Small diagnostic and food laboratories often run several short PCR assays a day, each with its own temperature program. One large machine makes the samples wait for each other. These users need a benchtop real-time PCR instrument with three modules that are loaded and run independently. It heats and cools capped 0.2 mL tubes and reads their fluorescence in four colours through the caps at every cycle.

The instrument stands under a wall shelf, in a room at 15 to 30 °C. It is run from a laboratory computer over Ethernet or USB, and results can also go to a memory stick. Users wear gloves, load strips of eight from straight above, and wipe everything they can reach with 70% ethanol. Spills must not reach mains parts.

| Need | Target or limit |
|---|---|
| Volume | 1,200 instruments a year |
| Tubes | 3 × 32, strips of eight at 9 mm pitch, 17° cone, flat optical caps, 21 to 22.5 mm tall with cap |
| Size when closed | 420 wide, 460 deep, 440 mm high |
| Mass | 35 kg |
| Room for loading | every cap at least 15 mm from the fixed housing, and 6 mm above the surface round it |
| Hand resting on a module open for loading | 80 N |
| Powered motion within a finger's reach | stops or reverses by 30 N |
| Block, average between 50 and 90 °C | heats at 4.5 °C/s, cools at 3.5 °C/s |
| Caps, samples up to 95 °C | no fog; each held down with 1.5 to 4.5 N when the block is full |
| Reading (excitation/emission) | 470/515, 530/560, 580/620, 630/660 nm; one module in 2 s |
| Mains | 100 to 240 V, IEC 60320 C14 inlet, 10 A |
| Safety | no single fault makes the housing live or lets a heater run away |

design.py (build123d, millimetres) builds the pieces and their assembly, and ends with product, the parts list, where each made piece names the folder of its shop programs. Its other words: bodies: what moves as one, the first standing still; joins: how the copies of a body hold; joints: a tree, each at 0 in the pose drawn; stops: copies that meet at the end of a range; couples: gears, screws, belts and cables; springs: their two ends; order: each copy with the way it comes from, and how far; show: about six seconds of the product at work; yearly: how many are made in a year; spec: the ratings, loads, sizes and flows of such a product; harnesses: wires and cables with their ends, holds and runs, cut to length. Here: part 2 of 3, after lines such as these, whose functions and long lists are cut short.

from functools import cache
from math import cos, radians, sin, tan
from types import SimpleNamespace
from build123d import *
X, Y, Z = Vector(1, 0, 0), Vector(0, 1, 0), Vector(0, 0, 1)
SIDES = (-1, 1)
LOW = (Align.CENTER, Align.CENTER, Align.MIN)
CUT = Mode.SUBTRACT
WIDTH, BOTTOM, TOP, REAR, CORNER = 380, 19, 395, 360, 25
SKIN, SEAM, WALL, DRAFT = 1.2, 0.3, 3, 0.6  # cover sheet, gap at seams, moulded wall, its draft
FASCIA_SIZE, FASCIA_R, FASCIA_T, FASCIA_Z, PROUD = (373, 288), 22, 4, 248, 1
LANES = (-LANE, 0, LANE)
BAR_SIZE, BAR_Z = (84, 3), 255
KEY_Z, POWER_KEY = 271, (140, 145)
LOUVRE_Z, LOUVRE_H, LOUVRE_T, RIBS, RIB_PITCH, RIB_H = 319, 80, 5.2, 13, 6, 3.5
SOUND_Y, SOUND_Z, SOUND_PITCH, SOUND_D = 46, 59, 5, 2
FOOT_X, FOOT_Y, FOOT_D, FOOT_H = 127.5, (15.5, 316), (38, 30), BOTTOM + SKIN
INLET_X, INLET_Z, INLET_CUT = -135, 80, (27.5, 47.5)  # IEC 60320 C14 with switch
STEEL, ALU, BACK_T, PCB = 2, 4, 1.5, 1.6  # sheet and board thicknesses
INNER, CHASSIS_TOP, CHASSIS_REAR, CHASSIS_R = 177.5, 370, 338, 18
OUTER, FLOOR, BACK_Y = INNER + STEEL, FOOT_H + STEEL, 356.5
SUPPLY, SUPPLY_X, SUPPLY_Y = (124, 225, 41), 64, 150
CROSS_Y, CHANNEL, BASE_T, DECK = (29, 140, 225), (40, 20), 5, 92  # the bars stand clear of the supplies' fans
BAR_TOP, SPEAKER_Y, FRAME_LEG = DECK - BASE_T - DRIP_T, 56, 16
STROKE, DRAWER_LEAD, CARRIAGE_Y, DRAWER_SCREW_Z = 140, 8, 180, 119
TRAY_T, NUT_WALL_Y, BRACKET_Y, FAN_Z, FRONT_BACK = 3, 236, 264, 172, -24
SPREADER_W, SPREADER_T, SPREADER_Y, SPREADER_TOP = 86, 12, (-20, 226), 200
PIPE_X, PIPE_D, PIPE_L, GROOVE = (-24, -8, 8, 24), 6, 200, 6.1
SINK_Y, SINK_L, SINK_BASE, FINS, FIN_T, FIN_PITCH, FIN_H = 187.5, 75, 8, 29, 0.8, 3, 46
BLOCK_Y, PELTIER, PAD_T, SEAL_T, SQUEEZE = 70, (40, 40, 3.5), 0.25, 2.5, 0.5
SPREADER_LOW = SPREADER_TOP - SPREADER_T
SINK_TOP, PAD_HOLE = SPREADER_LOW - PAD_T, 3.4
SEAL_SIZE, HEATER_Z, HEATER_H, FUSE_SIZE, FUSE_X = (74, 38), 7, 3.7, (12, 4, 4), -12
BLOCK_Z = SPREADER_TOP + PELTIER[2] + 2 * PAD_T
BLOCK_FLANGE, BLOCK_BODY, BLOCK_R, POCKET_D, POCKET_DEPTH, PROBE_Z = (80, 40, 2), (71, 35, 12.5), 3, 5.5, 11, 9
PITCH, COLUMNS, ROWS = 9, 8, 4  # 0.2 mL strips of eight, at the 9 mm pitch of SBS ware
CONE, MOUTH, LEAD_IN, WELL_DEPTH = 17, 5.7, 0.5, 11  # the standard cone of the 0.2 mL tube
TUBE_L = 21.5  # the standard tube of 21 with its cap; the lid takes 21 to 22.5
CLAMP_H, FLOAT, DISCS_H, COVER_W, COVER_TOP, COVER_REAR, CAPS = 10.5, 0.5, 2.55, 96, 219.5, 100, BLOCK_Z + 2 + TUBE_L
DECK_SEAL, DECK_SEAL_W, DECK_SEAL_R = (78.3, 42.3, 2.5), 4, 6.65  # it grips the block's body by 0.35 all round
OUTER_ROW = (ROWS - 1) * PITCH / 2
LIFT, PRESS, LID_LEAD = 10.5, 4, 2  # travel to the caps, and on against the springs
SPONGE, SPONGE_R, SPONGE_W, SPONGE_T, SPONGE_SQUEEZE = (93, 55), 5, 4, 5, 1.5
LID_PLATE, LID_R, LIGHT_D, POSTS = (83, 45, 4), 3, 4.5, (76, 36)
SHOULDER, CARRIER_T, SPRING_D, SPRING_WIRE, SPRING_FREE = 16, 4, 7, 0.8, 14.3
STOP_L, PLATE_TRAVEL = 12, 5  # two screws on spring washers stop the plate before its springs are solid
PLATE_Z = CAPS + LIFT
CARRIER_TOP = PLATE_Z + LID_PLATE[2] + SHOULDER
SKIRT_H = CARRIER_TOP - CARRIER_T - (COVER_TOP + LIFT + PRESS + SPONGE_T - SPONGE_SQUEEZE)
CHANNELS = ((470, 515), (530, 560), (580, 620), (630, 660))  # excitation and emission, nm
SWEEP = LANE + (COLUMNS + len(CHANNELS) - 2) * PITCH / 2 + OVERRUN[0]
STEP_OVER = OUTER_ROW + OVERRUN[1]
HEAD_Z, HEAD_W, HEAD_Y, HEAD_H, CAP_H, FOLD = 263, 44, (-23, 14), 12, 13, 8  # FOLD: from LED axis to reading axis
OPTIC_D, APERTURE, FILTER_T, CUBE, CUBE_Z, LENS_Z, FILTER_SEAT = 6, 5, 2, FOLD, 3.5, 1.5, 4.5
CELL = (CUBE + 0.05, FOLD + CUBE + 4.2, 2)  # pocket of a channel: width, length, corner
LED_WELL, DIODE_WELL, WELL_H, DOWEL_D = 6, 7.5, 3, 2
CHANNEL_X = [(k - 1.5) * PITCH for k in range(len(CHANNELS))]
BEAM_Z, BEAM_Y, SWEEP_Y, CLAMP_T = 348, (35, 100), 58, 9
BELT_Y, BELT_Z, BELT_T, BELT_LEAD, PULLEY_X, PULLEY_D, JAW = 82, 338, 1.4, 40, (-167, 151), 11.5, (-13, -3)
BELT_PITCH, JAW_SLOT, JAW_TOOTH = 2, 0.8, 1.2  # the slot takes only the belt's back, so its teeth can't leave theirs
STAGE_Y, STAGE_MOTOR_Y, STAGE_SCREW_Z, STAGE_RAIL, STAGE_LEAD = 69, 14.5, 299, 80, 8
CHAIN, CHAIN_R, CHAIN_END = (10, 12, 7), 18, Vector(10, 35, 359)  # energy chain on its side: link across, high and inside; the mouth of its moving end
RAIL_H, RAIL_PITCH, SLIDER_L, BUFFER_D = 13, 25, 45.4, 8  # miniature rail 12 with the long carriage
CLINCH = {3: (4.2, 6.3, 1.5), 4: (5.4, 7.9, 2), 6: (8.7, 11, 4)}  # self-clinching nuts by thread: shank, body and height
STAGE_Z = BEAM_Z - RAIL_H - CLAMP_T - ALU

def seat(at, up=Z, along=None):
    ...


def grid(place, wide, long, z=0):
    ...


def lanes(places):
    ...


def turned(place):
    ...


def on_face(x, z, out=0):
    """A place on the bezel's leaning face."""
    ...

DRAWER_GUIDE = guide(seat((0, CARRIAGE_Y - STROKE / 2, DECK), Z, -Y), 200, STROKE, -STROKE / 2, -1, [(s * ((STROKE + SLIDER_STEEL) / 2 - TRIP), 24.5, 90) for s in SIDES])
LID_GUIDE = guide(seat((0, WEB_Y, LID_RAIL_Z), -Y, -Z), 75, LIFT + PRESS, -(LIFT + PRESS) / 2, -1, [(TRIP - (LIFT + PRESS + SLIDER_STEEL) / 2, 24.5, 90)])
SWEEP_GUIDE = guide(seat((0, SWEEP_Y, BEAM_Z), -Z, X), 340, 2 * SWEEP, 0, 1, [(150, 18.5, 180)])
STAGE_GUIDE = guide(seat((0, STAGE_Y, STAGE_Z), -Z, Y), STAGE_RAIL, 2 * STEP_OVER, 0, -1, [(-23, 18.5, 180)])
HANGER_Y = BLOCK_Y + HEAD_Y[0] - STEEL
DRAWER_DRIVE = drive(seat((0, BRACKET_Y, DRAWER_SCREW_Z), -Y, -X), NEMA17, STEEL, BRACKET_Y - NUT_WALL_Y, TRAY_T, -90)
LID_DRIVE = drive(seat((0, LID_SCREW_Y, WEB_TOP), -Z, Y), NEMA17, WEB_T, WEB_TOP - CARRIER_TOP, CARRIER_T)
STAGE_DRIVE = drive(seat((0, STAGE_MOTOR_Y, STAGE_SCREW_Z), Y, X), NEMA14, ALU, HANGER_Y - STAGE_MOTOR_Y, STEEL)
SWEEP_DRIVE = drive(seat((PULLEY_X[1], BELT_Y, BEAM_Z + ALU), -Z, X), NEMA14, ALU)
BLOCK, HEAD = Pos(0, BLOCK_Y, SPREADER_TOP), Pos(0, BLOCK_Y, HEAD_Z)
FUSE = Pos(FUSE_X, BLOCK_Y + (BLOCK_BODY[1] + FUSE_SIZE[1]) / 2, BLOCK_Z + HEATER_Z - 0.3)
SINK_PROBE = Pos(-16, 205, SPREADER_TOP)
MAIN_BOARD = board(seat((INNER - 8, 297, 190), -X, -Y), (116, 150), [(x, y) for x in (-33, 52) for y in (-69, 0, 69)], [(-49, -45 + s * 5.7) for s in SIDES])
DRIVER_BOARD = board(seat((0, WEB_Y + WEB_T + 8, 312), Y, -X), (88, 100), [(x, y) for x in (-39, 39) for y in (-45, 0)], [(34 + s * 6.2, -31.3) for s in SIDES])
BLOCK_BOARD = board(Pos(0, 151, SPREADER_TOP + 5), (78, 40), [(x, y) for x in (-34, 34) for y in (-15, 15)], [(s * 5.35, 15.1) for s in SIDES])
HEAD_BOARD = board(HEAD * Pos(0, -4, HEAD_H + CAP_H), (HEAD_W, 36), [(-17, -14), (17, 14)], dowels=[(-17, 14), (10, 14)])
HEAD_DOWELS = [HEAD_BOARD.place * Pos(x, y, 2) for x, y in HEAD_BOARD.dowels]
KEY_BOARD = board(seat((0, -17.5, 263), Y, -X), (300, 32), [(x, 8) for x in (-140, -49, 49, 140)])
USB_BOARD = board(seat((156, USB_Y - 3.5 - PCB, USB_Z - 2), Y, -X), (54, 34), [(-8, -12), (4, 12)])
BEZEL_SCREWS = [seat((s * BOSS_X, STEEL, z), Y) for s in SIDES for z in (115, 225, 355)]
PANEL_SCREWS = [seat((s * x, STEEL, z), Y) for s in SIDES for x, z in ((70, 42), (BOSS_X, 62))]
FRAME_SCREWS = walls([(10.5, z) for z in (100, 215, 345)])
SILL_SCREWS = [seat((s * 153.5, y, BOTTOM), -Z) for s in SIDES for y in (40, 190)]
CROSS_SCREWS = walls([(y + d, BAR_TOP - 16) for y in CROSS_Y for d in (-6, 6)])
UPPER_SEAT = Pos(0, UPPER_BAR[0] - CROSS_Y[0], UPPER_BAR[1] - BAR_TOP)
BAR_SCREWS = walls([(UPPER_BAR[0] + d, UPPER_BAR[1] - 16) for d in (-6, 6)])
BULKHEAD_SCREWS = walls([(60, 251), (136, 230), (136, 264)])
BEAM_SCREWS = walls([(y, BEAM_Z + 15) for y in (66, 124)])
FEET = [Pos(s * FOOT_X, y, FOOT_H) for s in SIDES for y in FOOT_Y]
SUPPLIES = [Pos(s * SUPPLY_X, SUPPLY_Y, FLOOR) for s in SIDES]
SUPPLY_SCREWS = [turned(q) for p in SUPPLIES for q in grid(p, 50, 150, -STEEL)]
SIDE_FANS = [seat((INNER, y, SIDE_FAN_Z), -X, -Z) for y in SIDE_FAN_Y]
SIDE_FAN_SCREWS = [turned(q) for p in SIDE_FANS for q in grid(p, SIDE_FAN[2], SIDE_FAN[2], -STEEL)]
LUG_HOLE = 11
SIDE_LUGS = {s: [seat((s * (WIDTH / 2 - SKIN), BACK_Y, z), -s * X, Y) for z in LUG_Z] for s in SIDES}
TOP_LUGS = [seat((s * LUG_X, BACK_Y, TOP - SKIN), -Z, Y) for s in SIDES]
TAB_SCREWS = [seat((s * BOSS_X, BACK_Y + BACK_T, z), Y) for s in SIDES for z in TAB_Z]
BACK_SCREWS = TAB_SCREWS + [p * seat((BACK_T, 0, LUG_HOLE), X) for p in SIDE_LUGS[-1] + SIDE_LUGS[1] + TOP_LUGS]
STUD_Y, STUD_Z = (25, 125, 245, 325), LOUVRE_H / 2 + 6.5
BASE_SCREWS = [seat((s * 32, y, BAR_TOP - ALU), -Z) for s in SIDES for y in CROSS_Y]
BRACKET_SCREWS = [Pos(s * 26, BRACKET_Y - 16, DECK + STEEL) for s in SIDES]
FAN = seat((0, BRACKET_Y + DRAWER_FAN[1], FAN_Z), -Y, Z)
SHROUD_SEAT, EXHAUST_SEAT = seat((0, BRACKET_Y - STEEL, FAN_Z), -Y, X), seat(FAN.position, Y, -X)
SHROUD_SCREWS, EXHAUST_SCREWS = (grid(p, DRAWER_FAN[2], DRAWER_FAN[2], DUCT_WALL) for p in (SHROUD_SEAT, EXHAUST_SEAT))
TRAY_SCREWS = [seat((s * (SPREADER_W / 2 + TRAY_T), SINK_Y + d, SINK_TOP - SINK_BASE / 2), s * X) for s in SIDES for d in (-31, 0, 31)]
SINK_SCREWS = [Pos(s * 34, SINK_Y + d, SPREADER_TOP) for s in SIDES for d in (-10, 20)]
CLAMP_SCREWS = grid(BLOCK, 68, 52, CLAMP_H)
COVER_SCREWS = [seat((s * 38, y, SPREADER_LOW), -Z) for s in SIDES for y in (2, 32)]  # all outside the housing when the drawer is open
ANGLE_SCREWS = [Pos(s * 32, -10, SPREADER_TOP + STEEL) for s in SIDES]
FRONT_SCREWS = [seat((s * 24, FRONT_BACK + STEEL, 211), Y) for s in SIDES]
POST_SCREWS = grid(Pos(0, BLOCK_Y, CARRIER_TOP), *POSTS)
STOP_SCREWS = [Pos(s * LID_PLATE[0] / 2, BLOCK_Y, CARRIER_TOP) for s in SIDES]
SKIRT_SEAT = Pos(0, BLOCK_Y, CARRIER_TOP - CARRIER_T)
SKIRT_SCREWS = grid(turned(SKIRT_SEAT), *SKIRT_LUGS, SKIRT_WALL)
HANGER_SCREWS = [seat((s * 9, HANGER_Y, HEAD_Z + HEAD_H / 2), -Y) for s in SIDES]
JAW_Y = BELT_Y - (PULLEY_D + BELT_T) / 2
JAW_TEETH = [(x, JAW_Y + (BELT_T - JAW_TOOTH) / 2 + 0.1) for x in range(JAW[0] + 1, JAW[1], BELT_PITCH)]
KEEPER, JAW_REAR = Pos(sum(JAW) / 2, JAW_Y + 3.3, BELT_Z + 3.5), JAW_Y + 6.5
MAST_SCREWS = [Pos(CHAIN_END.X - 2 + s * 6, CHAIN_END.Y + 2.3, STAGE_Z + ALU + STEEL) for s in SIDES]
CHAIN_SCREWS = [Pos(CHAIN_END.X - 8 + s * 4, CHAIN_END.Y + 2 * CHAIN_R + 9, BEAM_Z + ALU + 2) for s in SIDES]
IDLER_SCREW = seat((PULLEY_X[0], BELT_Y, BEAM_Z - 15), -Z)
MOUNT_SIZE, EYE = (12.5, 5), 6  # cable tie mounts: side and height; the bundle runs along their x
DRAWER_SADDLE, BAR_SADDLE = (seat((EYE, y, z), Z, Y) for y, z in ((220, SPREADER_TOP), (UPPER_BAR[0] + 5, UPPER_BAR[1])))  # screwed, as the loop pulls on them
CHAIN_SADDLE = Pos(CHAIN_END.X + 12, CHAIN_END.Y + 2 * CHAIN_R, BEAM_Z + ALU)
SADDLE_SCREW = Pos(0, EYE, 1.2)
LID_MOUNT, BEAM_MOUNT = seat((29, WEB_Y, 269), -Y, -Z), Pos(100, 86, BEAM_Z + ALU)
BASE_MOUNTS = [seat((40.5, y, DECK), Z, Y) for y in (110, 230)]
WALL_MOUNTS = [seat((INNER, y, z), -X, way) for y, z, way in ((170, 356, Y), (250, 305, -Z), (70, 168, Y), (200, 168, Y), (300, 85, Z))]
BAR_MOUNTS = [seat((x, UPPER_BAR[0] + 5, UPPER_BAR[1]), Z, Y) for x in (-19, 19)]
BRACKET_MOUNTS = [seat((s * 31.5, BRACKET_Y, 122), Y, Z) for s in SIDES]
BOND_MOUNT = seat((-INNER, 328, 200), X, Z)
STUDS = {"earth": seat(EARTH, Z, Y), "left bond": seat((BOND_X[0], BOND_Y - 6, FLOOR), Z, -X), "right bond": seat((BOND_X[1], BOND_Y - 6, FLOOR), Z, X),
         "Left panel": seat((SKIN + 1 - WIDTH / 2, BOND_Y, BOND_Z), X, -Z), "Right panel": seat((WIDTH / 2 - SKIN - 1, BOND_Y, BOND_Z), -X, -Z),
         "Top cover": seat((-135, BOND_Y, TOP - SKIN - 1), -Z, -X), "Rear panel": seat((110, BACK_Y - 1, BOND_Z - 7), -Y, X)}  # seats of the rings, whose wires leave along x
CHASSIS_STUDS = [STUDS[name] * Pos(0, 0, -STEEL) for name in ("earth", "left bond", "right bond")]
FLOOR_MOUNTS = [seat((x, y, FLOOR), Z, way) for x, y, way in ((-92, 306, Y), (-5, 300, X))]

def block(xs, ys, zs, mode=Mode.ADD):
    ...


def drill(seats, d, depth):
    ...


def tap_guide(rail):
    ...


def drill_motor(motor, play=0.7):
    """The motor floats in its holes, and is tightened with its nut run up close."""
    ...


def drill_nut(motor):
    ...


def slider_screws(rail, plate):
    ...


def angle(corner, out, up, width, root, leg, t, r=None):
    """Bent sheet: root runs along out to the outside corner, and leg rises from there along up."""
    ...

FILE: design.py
def make_belt_clamp():
    """The endless belt is pressed into the jaw, five of its teeth into five grooves; a washer keeps it down."""
    low, high, back = STAGE_Z + ALU, KEEPER.position.Z, JAW_Y - BELT_T / 2
    with BuildPart() as clamp:
        with BuildSketch(Plane.XY.offset(low)) as plan:
            Polygon((JAW[0], SWEEP_Y - 14), (14, SWEEP_Y - 14), (14, SWEEP_Y + 14), (JAW[1], SWEEP_Y + 14), (JAW[1], JAW_REAR), (JAW[0], JAW_REAR), align=None)
            fillet(plan.vertices().sort_by_distance((JAW[1], SWEEP_Y + 14, 0))[0], 4.5)
        extrude(amount=CLAMP_T)
        block(JAW, (SWEEP_Y + 14, JAW_REAR), (low, high))
        block(JAW, (back, back + JAW_SLOT), (BELT_Z - 3, high), CUT)
        drill([Pos(x, y, high) for x, y in JAW_TEETH], JAW_TOOTH, high - BELT_Z + 3)
        drill(slider_screws(SWEEP_GUIDE, CLAMP_T), 3.4, CLAMP_T)
        drill([p * Pos(0, 0, -ALU - 3.5) for p in STAGE_GUIDE.screws[:2]], 4, 1.5)  # room for the rail screws' tips
        drill([KEEPER], 3, 7)
    return clamp.part


def make_stage_bracket():
    zs = (STAGE_Z, STAGE_Z + ALU)
    with BuildPart() as bracket:
        block((-18, 18), (26, 115.5), zs)
        block((18, 24), (30, 60), zs)
        add(angle((0, STAGE_MOTOR_Y, zs[1]), -Y, -Z, 36, 12, zs[1] - STAGE_SCREW_Z + 19, ALU))
        tap_guide(STAGE_GUIDE)
        drill_motor(STAGE_DRIVE)
        drill(slider_screws(SWEEP_GUIDE, CLAMP_T + ALU), 3.4, ALU)
        drill(MAST_SCREWS, 3, STEEL + ALU)
    return bracket.part


def make_chain_bracket():
    """It carries the chain's moving end, which is drawn just clear of it and without its two screws."""
    face, foot = CHAIN_END.Y - CHAIN[0] / 2 - 0.2 - STEEL, STAGE_Z + ALU
    with BuildPart() as bracket:
        add(angle((CHAIN_END.X - 2, face, foot), -Y, Z, 21, 13.5, CHAIN_END.Z + CHAIN[1] / 2 + 2 - foot, STEEL))
        drill(MAST_SCREWS, 3.4, STEEL)
        with BuildSketch(Plane.XZ.offset(-face)):  # for the tie
            with Locations((CHAIN_END.X + 3, CHAIN_END.Z - 4)):
                SlotOverall(5, 2.4)
        extrude(amount=-STEEL, mode=CUT)
        drill([seat((CHAIN_END.X - 5, face, CHAIN_END.Z + s * 3), -Y) for s in SIDES], 2.4, STEEL)
    return bracket.part


def make_head_hanger():
    top = STAGE_Z - RAIL_H
    with BuildPart() as hanger:
        add(angle((0, HANGER_Y, top), -Y, -Z, 29, 40, top - HEAD_Z, STEEL))
        drill_nut(STAGE_DRIVE)
        drill(slider_screws(STAGE_GUIDE, STEEL) + HANGER_SCREWS, 3.4, STEEL)
    return hanger.part


def head_blank(height):
    with BuildPart() as blank:
        with BuildSketch():
            with Locations((0, sum(HEAD_Y) / 2)):
                RectangleRounded(HEAD_W, HEAD_Y[1] - HEAD_Y[0], 2)
        extrude(amount=height)
    return blank.part


def make_head_body():
    with BuildPart() as body:
        add(head_blank(HEAD_H))
        with BuildSketch(Plane.XY.offset(CUBE_Z)):
            with Locations(*[(x, -FOLD / 2) for x in CHANNEL_X]):
                RectangleRounded(*CELL)
        extrude(amount=HEAD_H, mode=CUT)
        with Locations(*[(x, 0, CUBE_Z) for x in CHANNEL_X]):
            CounterBoreHole(APERTURE / 2, OPTIC_D / 2 + 0.05, CUBE_Z - LENS_Z)
        drill([HEAD.inverse() * p for p in HEAD_BOARD.screws], 3, 30)
        drill([HEAD.inverse() * p for p in HANGER_SCREWS], 3, STEEL + 7)
        drill([HEAD.inverse() * p for p in HEAD_DOWELS], DOWEL_D, 30)
    return body.part


def make_head_cap():
    with BuildPart() as cap:
        add(head_blank(CAP_H))
        seats = [seat((x, y, 0), -Z) for x in CHANNEL_X for y in (-FOLD, 0)]
        drill(seats, OPTIC_D + 0.1, FILTER_SEAT)
        drill(seats, APERTURE, CAP_H)
        for y, d in ((-FOLD, LED_WELL), (0, DIODE_WELL)):
            drill([Pos(x, y, CAP_H) for x in CHANNEL_X], d, WELL_H)
        drill([HEAD.inverse() * p for p in HEAD_BOARD.screws], 3.4, 30)
        drill([HEAD.inverse() * p for p in HEAD_DOWELS], DOWEL_D + 0.05, 30)
    return cap.part


def make_board(layout):
    with BuildPart() as pcb:
        with BuildSketch():
            RectangleRounded(*layout.size, 2)
            with Locations(*layout.holes, *layout.pegs):
                Circle(1.6, mode=CUT)
            for p in layout.dowels:
                with Locations(p):
                    Circle(DOWEL_D / 2 + 0.05, mode=CUT)
        extrude(amount=PCB)
    return pcb.part


# Bought parts, modelled simply

@cache
def make_screw(d, length, head, high, dome=False):
    with BuildPart() as screw:
        Cylinder(head / 2, high, align=LOW)
        if dome:
            fillet(screw.edges().sort_by(Axis.Z)[-1], 0.75 * high)
        with BuildSketch(Plane.XY.offset(high)):
            RegularPolygon(0.35 * d, 6, major_radius=False)
        extrude(amount=-high / 2, mode=CUT)
        with Locations((0, 0, -length)):
            Cylinder(d / 2, length, align=LOW)
    return screw.part


def make_stepped(*steps, bore=0):
    """A round part from (diameter, from z, to z) steps."""
    with BuildPart() as part:
        for d, low, high in steps:
            with Locations((0, 0, low)):
                Cylinder(d / 2, high - low, align=LOW)
        if bore:
            Hole(bore / 2)
    return part.part


def make_hexagon(flats, height, thread, stud=0):
    with BuildPart() as part:
        with BuildSketch():
            RegularPolygon(flats / 2, 6, major_radius=False)
        extrude(amount=height)
        drill([Pos(0, 0, height)], thread, height - 0.5 if stud else height)
        if stud:
            add(make_stepped((thread, -stud, 0)))
    return part.part


def make_flange_nut():
    with BuildPart() as nut:
        add([make_hexagon(7, 4.6, 4), make_stepped((10, 0, 1), bore=4)])
    return nut.part


def make_clinch_nut(d):
    shank, body, high = CLINCH[d]
    return make_stepped((shank, -0.9, 0), (body, 0, high), bore=d)


def make_slab(size, hole=None):
    with BuildPart() as slab:
        Box(*size, align=LOW)
        if hole:
            drill([Pos(hole, 0, size[2])], 3.2, size[2])
    return slab.part


def make_tie_mount(eye=False):
    side, high = MOUNT_SIZE
    with BuildPart() as mount:
        if eye:
            block((-4, 4), (-3, EYE + 4), (0, 1.2))
            drill([Pos(0, EYE, 1.2)], 3.2, 1.2)
        else:
            Box(side, side, 1.2, align=LOW)
        Box(8, 4, high, align=LOW)
        block((-2, 2), (-2, 2), (1.2, high - 1.5), CUT)
    return mount.part


def make_foot():
    with BuildPart() as foot:
        with Locations((0, 0, -FOOT_H)):
            Cone(FOOT_D[1] / 2, FOOT_D[0] / 2 + 0.4, FOOT_H, align=LOW)
        fillet(foot.edges().sort_by(Axis.Z)[0], 1)
        with Locations(seat((0, 0, -FOOT_H), -Z)):
            CounterBoreHole(3.2, 6.5, FOOT_H - 6)
    return foot.part


def rail_section(length, play=0):
    with BuildPart() as bar:
        with BuildSketch(Plane.YZ):
            Rectangle(12 + 2 * play, 8 + play, align=(Align.CENTER, Align.MIN))
            with Locations((-6 - play, 5), (6 + play, 5)):
                Rectangle(2, 1.8 - 2 * play, mode=CUT)
        extrude(amount=length / 2, both=True)
    return bar.part


def make_rail(length):
    with BuildPart() as rail:
        add(rail_section(length))
        with Locations((0, 0, 8)), GridLocations(RAIL_PITCH, 0, (length - 10) // RAIL_PITCH + 1, 1):
            CounterBoreHole(1.75, 3, 4.5)
    return rail.part


@cache
def make_slider():
    with BuildPart() as slider:
        block((-SLIDER_L / 2, SLIDER_L / 2), (-13.5, 13.5), (3, RAIL_H))
        add(rail_section(SLIDER_L, 0.05), mode=CUT)
        drill(grid(Pos(0, 0, RAIL_H), 20, 20), 3, 3.5)
    return slider.part


def make_motor(frame, length, shaft):
    side, pitch = frame
    with BuildPart() as motor:
        block((-side / 2, side / 2), (-side / 2, side / 2), (-length, 0))
        chamfer(motor.edges().filter_by(Axis.Z), 3)
        Cylinder(11, 2, align=LOW)
        drill([Pos(0, 0, 2)], shaft + 0.1, length - 2)
        drill(grid(Pos(), pitch, pitch), 3, 4.5)
        block((-7.5, 7.5), (-side / 2, 6 - side / 2), (3 - length, 8 - length), CUT)  # JST PH socket
    return motor.part


@cache
def make_lead_nut():
    with BuildPart() as nut:
        add(make_stepped((10.2, -5, 10), (22, -3.5, 0), bore=8.1))
        with PolarLocations(8, 4):
            Hole(1.5)
    return nut.part


def make_pulley(bore, screw=False):
    with BuildPart() as pulley:  # its teeth are drawn as their mean cylinder
        add(make_stepped((PULLEY_D, -3.5, 3.5), (16, -4.5, -3.5), (16, 3.5, 9.8), bore=bore))
        if screw:
            drill([seat((8, 0, 7), X)], 3, 8)
    return pulley.part


def make_belt():
    with BuildPart() as belt:  # teeth left off
        with BuildSketch():
            SlotCenterToCenter(PULLEY_X[1] - PULLEY_X[0], PULLEY_D + 2 * BELT_T)
            SlotCenterToCenter(PULLEY_X[1] - PULLEY_X[0], PULLEY_D, mode=CUT)
        extrude(amount=3, both=True)
    return belt.part


def make_chain():
    """Drawn at mid-travel, about the mouth of its moving end; the links are drawn as one band."""
    across, high, inside = CHAIN
    run = SWEEP / 2 + 10
    with BuildPart() as chain:
        for wide, tall, mode in ((across, high, Mode.ADD), (inside, inside, CUT)):
            with BuildSketch():
                with Locations((0, CHAIN_R)):
                    SlotCenterToCenter(2 * run, 2 * CHAIN_R + wide)
                    SlotCenterToCenter(2 * run, 2 * CHAIN_R - wide, mode=CUT)
                split(bisect_by=Plane.YZ, keep=Keep.BOTTOM)
            extrude(amount=tall / 2, both=True, mode=mode)
        floor = BEAM_Z + ALU - CHAIN_END.Z
        block((-16, 0), (2 * CHAIN_R, 2 * CHAIN_R + 13), (floor, floor + 2))  # the fixed end's foot
        drill([Pos(-CHAIN_END) * p for p in CHAIN_SCREWS], 3.2, 2)
    return chain.part


def make_fan_frame(side, depth, pitch):
    with BuildPart() as frame:
        with BuildSketch():
            RectangleRounded(side, side, 4)
            Circle(side / 2 - 1.5, mode=CUT)
            with GridLocations(pitch, pitch, 2, 2):
                Circle(1.65, mode=CUT)
        extrude(amount=depth)
        with BuildSketch():
            Circle(side / 4)
            Rectangle(side - 2, 3)
            Rectangle(3, side - 2)
        extrude(amount=2)
        Cylinder(1.5, depth - 2, align=LOW)
    return frame.part


def make_fan_rotor(side, depth, pitch):
    with BuildPart() as rotor:
        add(make_stepped((side / 2, 2.2, depth - 0.5)))
        with Locations((0, 0, depth / 2 + 1)), PolarLocations(0.34 * side, 7):
            Box(0.22 * side, 0.2 * side, 0.8, rotation=(25, 0, 0))
        drill([turned(Pos())], 3.1, depth - 1.9)
    return rotor.part


def terminal(k):
    """Screw k of a supply: L, N, earth, three minus and three plus."""
    return Vector((k - 4) * 9.5, SUPPLY[1] / 2 - 8.5, 28)


def make_supply():
    wide, long, high = SUPPLY
    with BuildPart() as supply:
        Box(*SUPPLY, align=LOW)
        block((-wide / 2, wide / 2), (long / 2 - 17, long / 2), (28, high), CUT)
        with Locations(*[terminal(k - 0.5) for k in range(10)]):
            Box(1.2, 17, 8, align=LOW)
        drill([Pos(0, -72, high)], 58, 2)
        drill([turned(p) for p in grid(Pos(), 50, 150)], 4, 5)
    return supply.part


INLET_TABS = {"L": (-4, 17.5), "N": (4, 17.5), "PE": (0, -11.5)}


def make_inlet():
    with BuildPart() as inlet:
        with BuildSketch():
            RectangleRounded(31, 51.5, 2)
        extrude(amount=3)
        with BuildSketch():
            RectangleRounded(INLET_CUT[0] - 0.4, INLET_CUT[1] - 0.4, 2)
        extrude(amount=-24)
        with BuildSketch(Plane.XY.offset(3)):
            with Locations((0, -13.5)):
                Polygon((-12.3, -8.3), (12.3, -8.3), (12.3, 3.3), (7.3, 8.3), (-7.3, 8.3), (-12.3, 3.3), align=None)
        extrude(amount=-16.5, mode=CUT)
        with Locations((-7, -15.5, -14), (7, -15.5, -14), (0, -11.5, -14)):
            Box(2, 4, 15.5, align=LOW)
        with Locations(*[(x, y, -32) for x, y in INLET_TABS.values()]):
            Box(0.8, 4.8, 8, align=LOW)
        block((-9.6, 9.6), (5.5, 22.5), (-6, 3), CUT)
        block((-12, 12), (-3.5, 4), (3, 4))  # fuse drawer
        with BuildSketch(Plane.XZ):  # snaps
            for s in SIDES:
                Polygon(*[(s * x, z) for x, z in ((13.2, -BACK_T - 0.1), (13.2, -BACK_T - 7), (14.4, -BACK_T - 0.1))[::s]], align=None)
        extrude(amount=4, both=True)
    return inlet.part


def make_rocker():
    with BuildPart() as rocker:
        with BuildSketch(Plane.YZ):
            Polygon((-7.2, -3), (7.2, -3), (7.2, 3), (5.5, 7), (0, 2.6), (-7.2, 2), align=None)
        extrude(amount=9.55, both=True)
    return rocker.part


def make_edge_heater():
    with BuildPart() as heater:
        with BuildSketch():
            RectangleRounded(BLOCK_BODY[0] + 0.6, BLOCK_BODY[1] + 0.6, BLOCK_R + 0.3)
            RectangleRounded(*BLOCK_BODY[:2], BLOCK_R, mode=CUT)
            with Locations((4, BLOCK_BODY[1] / 2)):  # gap for thermistor and fuse
                Rectangle(24, 2, align=(Align.MAX, Align.CENTER), mode=CUT)
        extrude(amount=HEATER_H)
        block((5, 11), (BLOCK_BODY[1] / 2, BLOCK_BODY[1] / 2 + 2), (0.3, HEATER_H))
    return heater.part


def make_lid_heater():
    with BuildPart() as heater:
        with BuildSketch():
            Rectangle(LID_PLATE[0] - 3, LID_PLATE[1] - 3)
            with GridLocations(*POSTS, 2, 2):
                Circle(SPRING_D / 2 + 0.7, mode=CUT)
            with GridLocations(PITCH, PITCH, COLUMNS, ROWS):
                Circle(LIGHT_D / 2 + 0.5, mode=CUT)
        extrude(amount=0.3)
        block((18, 28), (17, LID_PLATE[1] / 2), (0, 3))  # sensor, fuse and leads
    return heater.part


def make_tube_strip():
    tip = 3 - 11 * tan(radians(CONE / 2))
    with BuildPart() as tube:
        with BuildSketch(Plane.XZ):
            Polygon((0, -TUBE_L), (tip, -TUBE_L), (3, 11 - TUBE_L), (3, -2.5), (3.5, -2.5), (3.5, 0), (0, 0), align=None)
        revolve()
    with BuildPart() as strip:
        with GridLocations(PITCH, 0, COLUMNS, 1):
            add(tube.part)
        block((-38, 38), (-1.5, 1.5), (-2.5, -0.5))
    return strip.part


def make_prism():
    with BuildPart() as prism:
        with BuildSketch(Plane.YZ):
            Polygon((CUBE / 2, 0), (CUBE / 2, CUBE), (-CUBE / 2, CUBE), align=None)
        extrude(amount=CUBE / 2, both=True)
    return prism.part


def make_lens(bulge):
    with BuildPart() as lens:
        with BuildSketch(Plane.XZ):
            with BuildLine():
                TangentArc((0, 1.5 + bulge), (OPTIC_D / 2, 1.5), tangent=(1, 0))
                Polyline((OPTIC_D / 2, 1.5), (OPTIC_D / 2, 0), (0, 0), (0, 1.5 + bulge))
            make_face()
        revolve()
    return lens.part


# The order of assembly. Each step also records where its copies stand, what moves them and what they are joined to.

PLACES, BODIES, JOINS, JOINTS, STOPS = {}, {"frame": []}, [], [], []
HEADS = {"Cap": ("ISO4762 M", {3: (5.5, 3), 6: (10, 6)}), "Button": ("ISO7380 M", {3: (5.7, 1.65), 4: (7.6, 2.2)}), "Tapping": ("TAPPING ", {2.9: (5.5, 2.4), 4.2: (8, 3.1)}),
         "Low": ("ultra-low-head socket screw M", {4: (8, 0.9)})}
SCREWS, COUPLES, SPRINGS = {}, [], []
OPEN = 360 * STROKE / DRAWER_LEAD  # motor angles: drawer out, plate on the caps, skirt on the deck
LANDED, SEALED = (360 * travel / LID_LEAD for travel in (LIFT, LIFT + PRESS - SPONGE_SQUEEZE))


def new(piece, place, body="frame", join=None):
    PLACES.setdefault(piece, []).append(place)
    name = f"{piece}-{len(PLACES[piece])}"
    BODIES.setdefault(body, []).append(name)
    if join:
        JOINS.append([name, *join])
    return name


def last(piece, back=0):
    return f"{piece}-{len(PLACES[piece]) - back}"


def step(names, way, travel):
    return {"put": names, "from": [round(v, 4) for v in way], "travel": travel} if way else {"put": names}


def put(piece, places, way=None, travel=30, body="frame", join=None):
    return [step([new(piece, p, body, join) for p in places], way, travel)]


def screws(kind, d, length, seats, body="frame", travel=0):
    # Screws in metal on the moving axes, like the posts and set screws, get medium threadlocker, which is not listed as a join
    piece, ways = f"{kind} screw {d}x{length}", {}
    SCREWS[piece] = (kind, d, length)
    for p in seats:
        ways.setdefault(tuple(round(v, 4) for v in Plane(p).z_dir), []).append(new(piece, p, body))
    return [step(names, way, travel or length + 1) for way, names in ways.items()]


def aside(name, steps, way, travel):
    return [{"group": name, "steps": steps}, step([f"@{name}"], way, travel)]


def joint(name, kind, on, place, axis, span=None, **more):
    JOINTS.append({"name": name, "type": kind, "on": on, "moves": name, "at": list(place.position), "axis": list(axis), **({"range": span} if span else {}), **more})


def fit_guide(kind, rail, at, name, on, span, switch="Proximity switch"):
    up = Plane(rail.rail).z_dir
    steps = [step([new(f"{kind} rail", at * rail.rail, on), new(f"{kind} slider", at * rail.slider, name)], up, 20)]
    along = Plane(rail.rail).x_dir
    for s in SIDES:  # the slider is pushed to one side, then to the other
        half = [p for p in rail.screws if ((p.position - rail.rail.position).dot(along) > 1) == (s > 0)]
        push = max(1, SLIDER_L / 2 + 3.5 - min(s * (p.position - rail.slider.position).dot(along) for p in half))
        steps += [{**screws("Cap", 3, 8, [at * p for p in half], on)[0], "aside": {last(f"{kind} slider"): list(along * -s * push)}}]
    steps += put("Buffer", [at * p for p in rail.buffers], up, 15, on)
    joint(name, "slide", on, at * rail.slider, along, span)
    STOPS.extend({"joint": name, "at": end, "between": [last(f"{kind} slider"), last("Buffer", 1 - k)]} for k, end in enumerate(span))
    return steps + put(switch, [at * p for p in rail.switches], up, 15, on) + screws("Cap", 3, 12, [at * p for p in rail.switch_screws], on)


def fit_drive(kind, motor, at, name, on, lead, length, span):
    way = Plane(motor.motor).z_dir
    unit = [new(f"{kind} motor", at * motor.motor, on), new(f"{kind} lead screw", at * motor.motor, f"{name} screw"), new(f"{kind} nut", at * motor.nut, name)]
    joint(f"{name} screw", "hinge", on, at * motor.motor, -way, [360 * end / lead for end in span])
    COUPLES.append({"follows": name, "drive": f"{name} screw", "ratio": lead / 360, "between": [unit[2], unit[1]], "starts": lead // 2})
    return [step(unit, -way, length + 10)] + screws("Cap", 3, 6 if kind == "Drawer" else 8, [at * p for p in motor.screws], on) + screws("Cap", 3, {"Stage": 5, "Drawer": 6, "Lid": 8}[kind], [at * p for p in motor.nut_screws], name)


def fit_fan(kind, place, name, path):
    joint(name, "hinge", "frame", place, Plane(place).z_dir)
    return [{"put": [new(f"{kind} fan", place), new(f"{kind} fan rotor", place, name)], "path": path}]


def fit_board(piece, layout, at, spacer, body="frame"):
    up = Plane(layout.place).z_dir
    return (put(f"Standoff {spacer}", [at * p * Pos(0, 0, -PCB - spacer) for p in layout.screws], up, 10, body) + put(piece, [at * layout.place], up, 12, body)
            + screws("Cap", 3, 5, [at * p for p in layout.screws], body, 22))


def fit_mounts(places, on, body="frame"):
    return put("Tie mount", places, Plane(places[0]).z_dir, 22, body, (last(on), "glue"))


def fit_saddles(places, body="frame"):
    return put("Tie saddle", places, Z, 10, body) + screws("Cap", 3, 5, [p * SADDLE_SCREW for p in places], body)


def clinch(d, places, on):
    return put(f"Clinch nut M{d}", places, Plane(places[0]).z_dir, 6, join=(last(on), "press"))


def bond_stud(on):
    return put("Bond stud", [STUDS[on] * Pos(0, 0, -1)], Plane(STUDS[on]).z_dir, 6, join=(last(on), "weld"))


def earth_nuts(*names):
    return [s for name in names for s in put("Earth nut", [STUDS[name] * Pos(0, 0, 1)], Plane(STUDS[name]).z_dir, 11)]


def thermal_module(at, body):
    def lay(piece, heights, **more):
        return put(piece, [at * BLOCK * p for p in heights], Z, 30, body, **more)
    up = BLOCK_Z - SPREADER_TOP
    steps = put("Spreader", [at], body=body)
    steps += put("Heat pipe", [at * seat((x, SPREADER_Y[1] - 1, SPREADER_LOW + GROOVE / 2), -Y) for x in PIPE_X], -Z, 10, body, (last("Spreader"), "glue"))
    steps += put("Sink pad", [at * Pos(0, SINK_Y, SINK_TOP)], -Z, 10, body)
    steps += put("Heat sink", [at], -Z, 10, body) + screws("Cap", 3, 16, [at * p for p in SINK_SCREWS], body)
    steps += lay("Thermal pad", [Pos()]) + lay("Peltier element", [Pos(-PELTIER[0] / 2, 0, PAD_T)]) + lay("Peltier element", [Pos(PELTIER[0] / 2, 0, PAD_T)])
    steps += lay("Thermal pad", [Pos(0, 0, up - PAD_T)]) + lay("Well block", [Pos(0, 0, up)]) + lay("Block seal", [Pos(0, 0, up + BLOCK_FLANGE[2])])
    steps += lay("Clamp frame", [Pos()]) + put("Clamp washer", [at * p for p in CLAMP_SCREWS], Z, 10, body)
    steps += put("Disc springs", [at * p * Pos(0, 0, 0.8) for p in CLAMP_SCREWS], Z, 10, body) + screws("Button", 4, 20, [at * p * Pos(0, 0, 0.8 + DISCS_H) for p in CLAMP_SCREWS], body)
    steps += lay("Edge heater", [Pos(0, 0, up + HEATER_Z)], join=(last("Well block"), "glue"))
    steps += put("Thermistor", [at * BLOCK * seat((0, BLOCK_BODY[1] / 2, up + PROBE_Z), Y)], Y, 10, body, (last("Well block"), "glue"))
    steps += put("Sink thermistor", [at * SINK_PROBE], Z, 10, body, (last("Spreader"), "glue"))
    steps += put("Thermal fuse", [at * FUSE], Y, 10, body, (last("Well block"), "glue"))
    steps += fit_board("Block board", BLOCK_BOARD, at, 5, body) + fit_saddles([at * DRAWER_SADDLE], body)
    steps += aside(f"front of {body}", put("Drawer front", [at], body=body) + put("Front angle", [at], Y, 10, body) + screws("Tapping", 2.9, 9.5, [at * p for p in FRONT_SCREWS], body), -Y, 30)
    steps += screws("Cap", 3, 8, [at * p for p in ANGLE_SCREWS], body)
    deck = put("Deck cover", [at], body=body) + put("Deck seal", [at * Pos(0, BLOCK_Y, COVER_TOP - 2 - DECK_SEAL[2])], -Z, 35, body, (last("Deck cover"), "glue"))
    return steps + aside(f"deck of {body}", deck, Z, 50) + screws("Tapping", 2.9, 19, [at * p for p in COVER_SCREWS], body)


def drawer_module(k, at):
    name = f"drawer {k}"
    steps = put("Module base", [at]) + fit_mounts([at * p for p in BASE_MOUNTS], "Module base") + fit_guide("Drawer", DRAWER_GUIDE, at, name, "frame", [0, STROKE])
    steps += put("Carriage", [at], Z, 20, name) + screws("Cap", 3, 6, [at * p for p in slider_screws(DRAWER_GUIDE, TRAY_T)], name)
    steps += put("Drive bracket", [at], Z) + fit_mounts([at * p for p in BRACKET_MOUNTS], "Drive bracket") + screws("Button", 4, 6, [at * p for p in BRACKET_SCREWS])
    steps += fit_drive("Drawer", DRAWER_DRIVE, at, name, "frame", DRAWER_LEAD, 200, [0, STROKE])
    steps += fit_fan("Sink", at * FAN, f"sink fan {k}", [[0, 0, 70]]) + put("Fan shroud", [at * SHROUD_SEAT], Z, 80) + screws("Tapping", 4.2, 13, [at * p for p in SHROUD_SCREWS], travel=50)
    steps += aside(f"thermal module {k}", thermal_module(at, name), Z, 80) + screws("Button", 3, 8, [at * p for p in TRAY_SCREWS], name)
    for s, row in zip(SIDES, "AD"):
        place = at * Pos(0, BLOCK_Y + s * OUTER_ROW, CAPS)
        steps += put("Tube strip", [place], Z, 25, f"strip {k}{row}")
        joint(f"strip {k}{row}", "slide", name, place, Z, [0, 25], comes_out=True, after={f"{name} screw": OPEN})
    return steps


def lid(k, at):
    # The controller lowers a lid only while its drawer is home, moves a drawer only while its lid is up, and reopens one whose motor stalls
    name, plate, place = f"lid {k}", f"lid plate {k}", at * Pos(0, BLOCK_Y, PLATE_Z)
    steps = fit_guide("Lid", LID_GUIDE, at, name, "frame", [0, LIFT + PRESS]) + fit_mounts([at * LID_MOUNT], "Bulkhead")
    parts = put("Lid plate", [place], body=plate)
    parts += put("Lid heater", [place * Pos(0, 0, LID_PLATE[2])], Z, 10, plate, (last("Lid plate"), "glue"))
    for p in grid(place, *POSTS, LID_PLATE[2]):
        parts += put("Lid spring", [p], Z, 10, plate)
        SPRINGS.append({"copy": last("Lid spring"), "from": [plate, list(p.position)], "to": [name, list(p.position + Z * (SHOULDER - CARRIER_T))]})
    parts += put("Lid carrier", [at], Z, 20, name) + put("Lid post", [at * p for p in POST_SCREWS], Z, 20, plate)
    parts += put("Spring washer", [at * p for p in STOP_SCREWS], Z, 5, name) + screws("Button", 3, STOP_L, [at * p * Pos(0, 0, 1) for p in STOP_SCREWS], name)
    parts += put("Lid skirt", [at * SKIRT_SEAT], -Z, 25, name) + screws("Cap", 3, 6, [at * p for p in SKIRT_SCREWS], name)
    parts += put("Skirt seal", [at * SKIRT_SEAT * Pos(0, 0, -SKIRT_H - SPONGE_T)], -Z, 10, name, (last("Lid skirt"), "glue"))
    parts += put("Strain gauge", [at * Pos(0, BLOCK_Y + 36, CARRIER_TOP)], Z, 10, name, (last("Lid carrier"), "glue"))
    joint(plate, "slide", name, place, Z, [0, PLATE_TRAVEL])
    STOPS.append({"joint": plate, "at": 0, "between": [last("Lid post"), last("Lid carrier")]})
    STOPS.append({"joint": plate, "at": PLATE_TRAVEL, "between": [last("Lid plate"), last(f"Button screw 3x{STOP_L}")]})
    seats = [at * p for p in slider_screws(LID_GUIDE, CARRIER_T)]
    steps += aside(f"heated lid {k}", parts, -Y, 60) + put("Spring washer", seats, -Y, 5, name) + screws("Cap", 3, 8, [p * Pos(0, 0, 1) for p in seats], name)
    return steps + fit_drive("Lid", LID_DRIVE, at, name, "frame", LID_LEAD, 105, [0, LIFT + PRESS]) + fit_board("Driver board", DRIVER_BOARD, at, 8)


def optical_head():
    body, top = "step over", HEAD * Pos(0, 0, HEAD_H)
    steps, cap = put("Head body", [HEAD], body=body), put("Head cap", [top], body=body)
    steps += put("Objective lens", [HEAD * Pos(x, 0, LENS_Z) for x in CHANNEL_X], Z, 15, body, ("Head body-1", "glue"))
    cap += put("Relay lens", [turned(top * Pos(x, y, FILTER_SEAT)) for x in CHANNEL_X for y in (-FOLD, 0)], -Z, 10, body, ("Head cap-1", "glue"))
    for x, (excite, emit) in zip(CHANNEL_X, CHANNELS):
        cube = put(f"Dichroic cube {excite}", [HEAD * Pos(x, 0, CUBE_Z)], None, 0, body, ("Head body-1", "glue"))  # the prism is cemented to the cube's face, which sets its angle
        steps += aside(f"splitter {excite}", cube + put("Fold prism", [HEAD * Pos(x, -FOLD, CUBE_Z)], -Y, 10, body, (last(f"Dichroic cube {excite}"), "glue")), Z, 15)
        cap += put(f"Filter {excite}", [top * Pos(x, -FOLD)], -Z, 10, body, ("Head cap-1", "glue")) + put(f"Filter {emit}", [top * Pos(x, 0)], -Z, 10, body, ("Head cap-1", "glue"))
    steps += put("Dowel", [p * Pos(0, 0, -20) for p in HEAD_DOWELS], Z, 10, body, ("Head body-1", "press"))
    return steps + aside("filter cap", cap, Z, 20) + put("Head board", [HEAD_BOARD.place], Z, 15, body) + screws("Cap", 3, 20, HEAD_BOARD.screws, body)

def scanner():
    here, pulley, idler = Pos(), *(Pos(x, BELT_Y, BELT_Z) for x in PULLEY_X[::-1])
    steps = put("Scan beam", [here]) + fit_mounts([BEAM_MOUNT], "Scan beam") + fit_guide("Sweep", SWEEP_GUIDE, here, "sweep", "frame", [-SWEEP, SWEEP], "Side switch")
    motor = [step([new("Sweep motor", SWEEP_DRIVE.motor), new("Sweep motor shaft", SWEEP_DRIVE.motor, "pulley")], None, 0)] + put("Pulley", [pulley], -Z, 20, "pulley")
    motor += put("Set screw", [pulley * seat((6.5, 0, 7), X)], X, 8, "pulley")
    steps += aside("belt motor", motor, Z, 30) + put("Washer", SWEEP_DRIVE.screws, -Z, 5) + screws("Button", 3, 8, [p * Pos(0, 0, 0.5) for p in SWEEP_DRIVE.screws])
    steps += put("Idler", [idler], -Z, 20, "idler") + put("Idler screw", [IDLER_SCREW], -Z, 25)
    clamp = put("Belt clamp", [here], body="sweep") + put("Washer", [KEEPER], Z, 5, "sweep") + screws("Button", 3, 6, [KEEPER * Pos(0, 0, 0.5)], "sweep")
    steps += aside("clamp", clamp, -Z, 25) + [{"put": [new("Belt", Pos(sum(PULLEY_X) / 2, BELT_Y, BELT_Z))], "in_place": "threaded"}]
    joint("pulley", "hinge", "frame", pulley, Z, [s * SWEEP * 360 / BELT_LEAD for s in SIDES])
    joint("idler", "hinge", "frame", idler, Z)
    stage = put("Stage bracket", [here], body="sweep") + put("Chain bracket", [here], Z, 10, "sweep") + screws("Cap", 3, 5, MAST_SCREWS, "sweep")
    steps += aside("stage", stage, -Z, 45) + screws("Button", 3, 16, slider_screws(SWEEP_GUIDE, CLAMP_T + ALU), "sweep")
    steps += put("Energy chain", [Pos(CHAIN_END)], Z, 20) + screws("Cap", 3, 6, CHAIN_SCREWS) + fit_saddles([CHAIN_SADDLE])
    steps += fit_guide("Stage", STAGE_GUIDE, here, "step over", "sweep", [-STEP_OVER, STEP_OVER], "Side switch")
    steps += put("Head hanger", [here], -Z, 20, "step over") + screws("Cap", 3, 5, slider_screws(STAGE_GUIDE, STEEL), "step over")
    steps += fit_drive("Stage", STAGE_DRIVE, here, "step over", "sweep", STAGE_LEAD, 60, [-STEP_OVER, STEP_OVER])
    return steps + aside("optical head", optical_head(), Y, 50) + screws("Button", 3, 8, HANGER_SCREWS, "step over")


def front():
    out = Plane(on_face(0, TOP)).z_dir
    steps = put("Bezel", [Pos()]) + put("Light bar", [on_face(x, BAR_Z, PROUD - FASCIA_T - WALL) for x in LANES], -out, 12, join=("Bezel-1", "glue"))
    steps += put("Key board", [KEY_BOARD.place], Y) + [{"put": [new("USB board", USB_BOARD.place)], "path": [[-8, 0, 0], [0, 30, 0]]}]
    steps += screws("Tapping", 2.9, 9.5, KEY_BOARD.screws + USB_BOARD.screws)
    steps += put("Key foam", [seat((x, KEY_BOARD.place.position.Y, KEY_Z), X, -Y) for x in LANES], -Y, join=("Key board-1", "glue"))
    steps += put("Power key foam", [seat((POWER_KEY[0], USB_BOARD.place.position.Y, POWER_KEY[1]), X, -Y)], -Y, 40, join=("USB board-1", "glue"))
    steps += put("Fascia", [on_face(0, FASCIA_Z, PROUD)], out, 10, join=("Bezel-1", "glue"))  # double-sided tape
    steps += put("Front frame", [Pos()], Y, 20) + screws("Tapping", 2.9, 9.5, BEZEL_SCREWS)
    return steps + put("Lower panel", [Pos()], -Y, 40) + screws("Tapping", 2.9, 9.5, PANEL_SCREWS)


def cover():
    def studs(s, row, inward=0):
        return [seat((s * (WIDTH / 2 - SKIN - inward), y, LOUVRE_Z + row * STUD_Z), -s * X) for y in STUD_Y]
    def lugs(places, on):
        steps = []
        for p in places:
            lug = put("Cover lug", [p], join=(last(on), "weld")) + clinch(4, [p * seat((-STEEL, 0, LUG_HOLE), -X)], "Cover lug")
            steps += aside(last("Cover lug").lower(), lug, Plane(p).z_dir, 10)
        return steps + bond_stud(on)
    steps = put("Top cover", [Pos()]) + lugs(TOP_LUGS, "Top cover")
    for s, piece in zip(SIDES, ("Left panel", "Right panel")):
        steps += put("Weld stud", studs(s, 1), -s * X, 10, join=("Top cover-1", "weld"))
        steps += put("Louvre", [seat((s * WIDTH / 2, 0, LOUVRE_Z), s * X, -s * Z)], -s * X, 12)
        panel = put(piece, [Pos()]) + put("Weld stud", studs(s, -1), -s * X, 10, join=(f"{piece}-1", "weld")) + lugs(SIDE_LUGS[s], piece)
        steps += aside(piece.lower(), panel, s * X, 15) + put("Nut M3", studs(s, 1, LOUVRE_T - SKIN) + studs(s, -1, LOUVRE_T - SKIN), -s * X, 8)
    return steps


INLET = seat((INLET_X, BACK_Y + BACK_T, INLET_Z), Y, -X)
ROCKER = INLET * Pos(0, 14, 1.5)
ORDER = put("Chassis", [Pos()]) + clinch(6, [p * Pos(0, 0, STEEL) for p in FEET], "Chassis") + clinch(4, [turned(p * Pos(0, 0, -BACK_T - STEEL)) for p in TAB_SCREWS], "Chassis")
ORDER += clinch(3, [turned(p * Pos(0, 0, -PCB - 8 - STEEL)) for p in MAIN_BOARD.screws], "Chassis") + put("Earth stud", CHASSIS_STUDS, -Z, 14, join=("Chassis-1", "press"))
ORDER += clinch(4, [turned(p * Pos(0, 0, -SKIN - STEEL)) for p in SILL_SCREWS], "Chassis")
ORDER += put("Foot", FEET, -Z) + screws("Cap", 6, 12, [turned(p * Pos(0, 0, -6)) for p in FEET])
ORDER += put("Power supply", SUPPLIES, Z, 360) + screws("Low", 4, 6, SUPPLY_SCREWS)
ORDER += put("Speaker", [seat((INNER, SPEAKER_Y, SOUND_Z), -X)], -X, 20, join=("Chassis-1", "glue"))
ORDER += fit_mounts(FLOOR_MOUNTS, "Chassis") + fit_mounts([BOND_MOUNT], "Chassis") + fit_mounts(WALL_MOUNTS[-1:], "Chassis")
FEEDS = last("Tie mount")
ORDER += earth_nuts("earth")
DECK_STEPS = put("Cross bar", [Pos(0, y - CROSS_Y[0], 0) for y in CROSS_Y]) + put("Drip tray", [Pos()], Z, 10)
for k, x in enumerate(LANES, 1):
    DECK_STEPS += aside(f"module {k}", drawer_module(k, Pos(x, 0, 0)), Z, 160) + screws("Button", 4, 10, [Pos(x, 0, 0) * p for p in BASE_SCREWS])
ORDER += aside("deck", DECK_STEPS, Z, 320) + screws("Button", 4, 6, CROSS_SCREWS)
WELDMENT = put("Bulkhead", [Pos()]) + put("Torque tube", [Pos()], Y, 10, join=("Bulkhead-1", "weld"))
ORDER += aside("lids", WELDMENT + [s for k, x in enumerate(LANES, 1) for s in lid(k, Pos(x, 0, 0))], Z, 160) + screws("Button", 4, 6, BULKHEAD_SCREWS)
ORDER += [{"group": "scanner", "steps": scanner()}, {"put": ["@scanner"], "path": [[0, -15, 0], [0, 0, 130]]}] + screws("Low", 4, 6, BEAM_SCREWS)
ORDER += put("Cross bar", [UPPER_SEAT], Z, 140) + screws("Button", 4, 6, BAR_SCREWS) + fit_mounts(lanes(BAR_MOUNTS), "Cross bar") + fit_saddles(lanes([BAR_SADDLE]))
for k, p in enumerate(SIDE_FANS, 1):
    ORDER += fit_fan("Side", p, f"side fan {k}", [[-5, 0, 0], [0, 10, 0], [0, 0, 100]])
ORDER += screws("Tapping", 4.2, 9.5, SIDE_FAN_SCREWS) + fit_mounts(WALL_MOUNTS[:-1], "Chassis") + fit_board("Main board", MAIN_BOARD, Pos(), 8)
ORDER += put("Exhaust duct", lanes([EXHAUST_SEAT]), Y, 70) + screws("Tapping", 4.2, 9.5, lanes(EXHAUST_SCREWS), travel=80)
ORDER += aside("front", front(), -Y, 50) + screws("Button", 4, 6, FRAME_SCREWS)
ORDER += aside("cover", cover(), Y, REAR + 10) + screws("Low", 4, 6, SILL_SCREWS) + earth_nuts("left bond", "right bond", "Left panel", "Right panel", "Top cover")
BACK = put("Rear panel", [Pos()]) + bond_stud("Rear panel") + earth_nuts("Rear panel")
ORDER += aside("back", BACK + [step([new("Mains inlet", INLET, join=("Rear panel-1", "snap")), new("Rocker", ROCKER, "switch")], Y, 40)], Y, 45)
ORDER += screws("Button", 4, 6, BACK_SCREWS)
joint("switch", "hinge", "frame", ROCKER, X, [0, 18], holds_by=["Rocker-1", "Mains inlet-1"])


# Wiring. The nets of each plug, pin by pin:

def coils(motor):
    return " ".join(f"{motor}_{end}" for end in ("A1", "A2", "B1", "B2"))


NETS = {"supply": "VIN GND", "bus": "BUS_A BUS_B GND", "block": "TEC+ EDGE_24V BLOCK_NTC SDA +3V3 TEC- TEC+ EDGE GND SCL SINK_NTC TEC-",
        "lid": "LID_24V LID_HEAT LID_NTC GND +3V3 GND GAUGE+ GAUGE- AUX_24V GND LID_UP", "lid motor": coils("LID"),
        "drawer": f"{coils('DRAWER')} AUX_24V GND FAN_PWM FAN_TACHO AUX_24V GND DRAWER_IN AUX_24V GND DRAWER_OUT",
        "head": "+5V GND HEAD_TX HEAD_RX", "stage": f"{coils('STAGE')} AUX_24V GND STAGE_HOME", "sweep": f"{coils('SWEEP')} AUX_24V GND SWEEP_HOME",
        "fans": "AUX_24V FANS AUX_24V FANS", "keys": "+5V GND SDA SCL BAR1 BAR2 BAR3", "usb": "+5V GND HOST_D- HOST_D+ POWER_KEY", "speaker": "SPEAKER+ SPEAKER-"}
SIGNAL, MOTOR, HEATER, ELEMENT, FEED = ("AWG28 flex", 0.1), ("AWG26 silicone", 1), ("AWG26 silicone", 1.25), ("AWG20 silicone", 5), ("AWG16 silicone", 12)
SERIES = ("AWG16 PTFE", 10)  # the elements' own leads, at the peak of a ramp
COLOURS = {"GND": "black", "TEC-": "black", "+3V3": "orange"} | dict.fromkeys(("VIN", "TEC+", "AUX_24V", "LID_24V", "EDGE_24V", "+5V"), "red")
HARNESSES, MAIN = [], "Main board-1"


def listed(vector):
    return [round(v, 2) + 0.0 for v in vector]


def socket(piece, ref):
    return {"board": piece, "ref": ref}


def end(piece, by, place, at, out, row=None, **more):
    """A wire's end, given in the coordinates of place."""
    turn = Location((0, 0, 0), place.orientation)
    ways = {key: listed((turn * Pos(way)).position) for key, way in (("out", out), ("row", row)) if way is not None}
    return {"on": piece, "by": by, "at": listed((place * Pos(at)).position), **ways, **more}


def copy_at(piece, place):
    return f"{piece}-{min(range(len(PLACES[piece])), key=lambda n: (PLACES[piece][n].position - place.position).length) + 1}"


def motor_end(kind, place, frame, length):
    return end(copy_at(f"{kind} motor", place), "JST PH 4", place, (0, -frame[0] / 2, 5.5 - length), -Y, X)


def switch_end(place, piece="Proximity switch"):
    return end(copy_at(piece, place), "lead", place, (10, 0, 4), X)


def tied(place, d, piece="Tie mount", **more):
    return {"tie": copy_at(piece, place), "at": listed((place * Pos(0, 0, MOUNT_SIZE[1] + d / 2)).position), "along": listed(Plane(place).x_dir), **more}


def fan_out(plug, nets, *branches):
    """Wires from the pins of a plug, in turn, to branches of (end, pins, wire)."""
    goals = [(f"{name}.{pin}", wire) for name, pins, wire in branches for pin in (range(1, pins + 1) if isinstance(pins, int) else pins)]
    return [[net, f"{plug}.{n}", goal, f"{size} {COLOURS.get(net, ('blue', 'yellow', 'green', 'white', 'violet', 'grey')[n % 6])}", amps]
            for n, (net, (goal, (size, amps))) in enumerate(zip(nets.split(), goals), 1)]


def harness(name, after, ends, holds, runs, wires):
    def plain(run):
        return {**run, "via": plain(run["via"])} if isinstance(run, dict) else [listed(p) if isinstance(p, Vector) else p for p in run]
    HARNESSES.append({"name": name, "after": after, "ends": ends, "holds": holds, "runs": [plain(run) for run in runs], "wires": wires})


def terminals(supply, *screws):
    pins = {str(n): listed((SUPPLIES[supply] * Pos(terminal(k))).position) for n, k in enumerate(screws, 1)}
    return end(f"Power supply-{supply + 1}", "fork", SUPPLIES[supply], terminal(sum(screws) / len(screws)), Y, Z, pins=pins)


def ring(name):
    return end(copy_at("Bond stud" if name in PLACES else "Earth stud", STUDS[name]), "ring M4", STUDS[name], (0, 0, 0), X, Z)
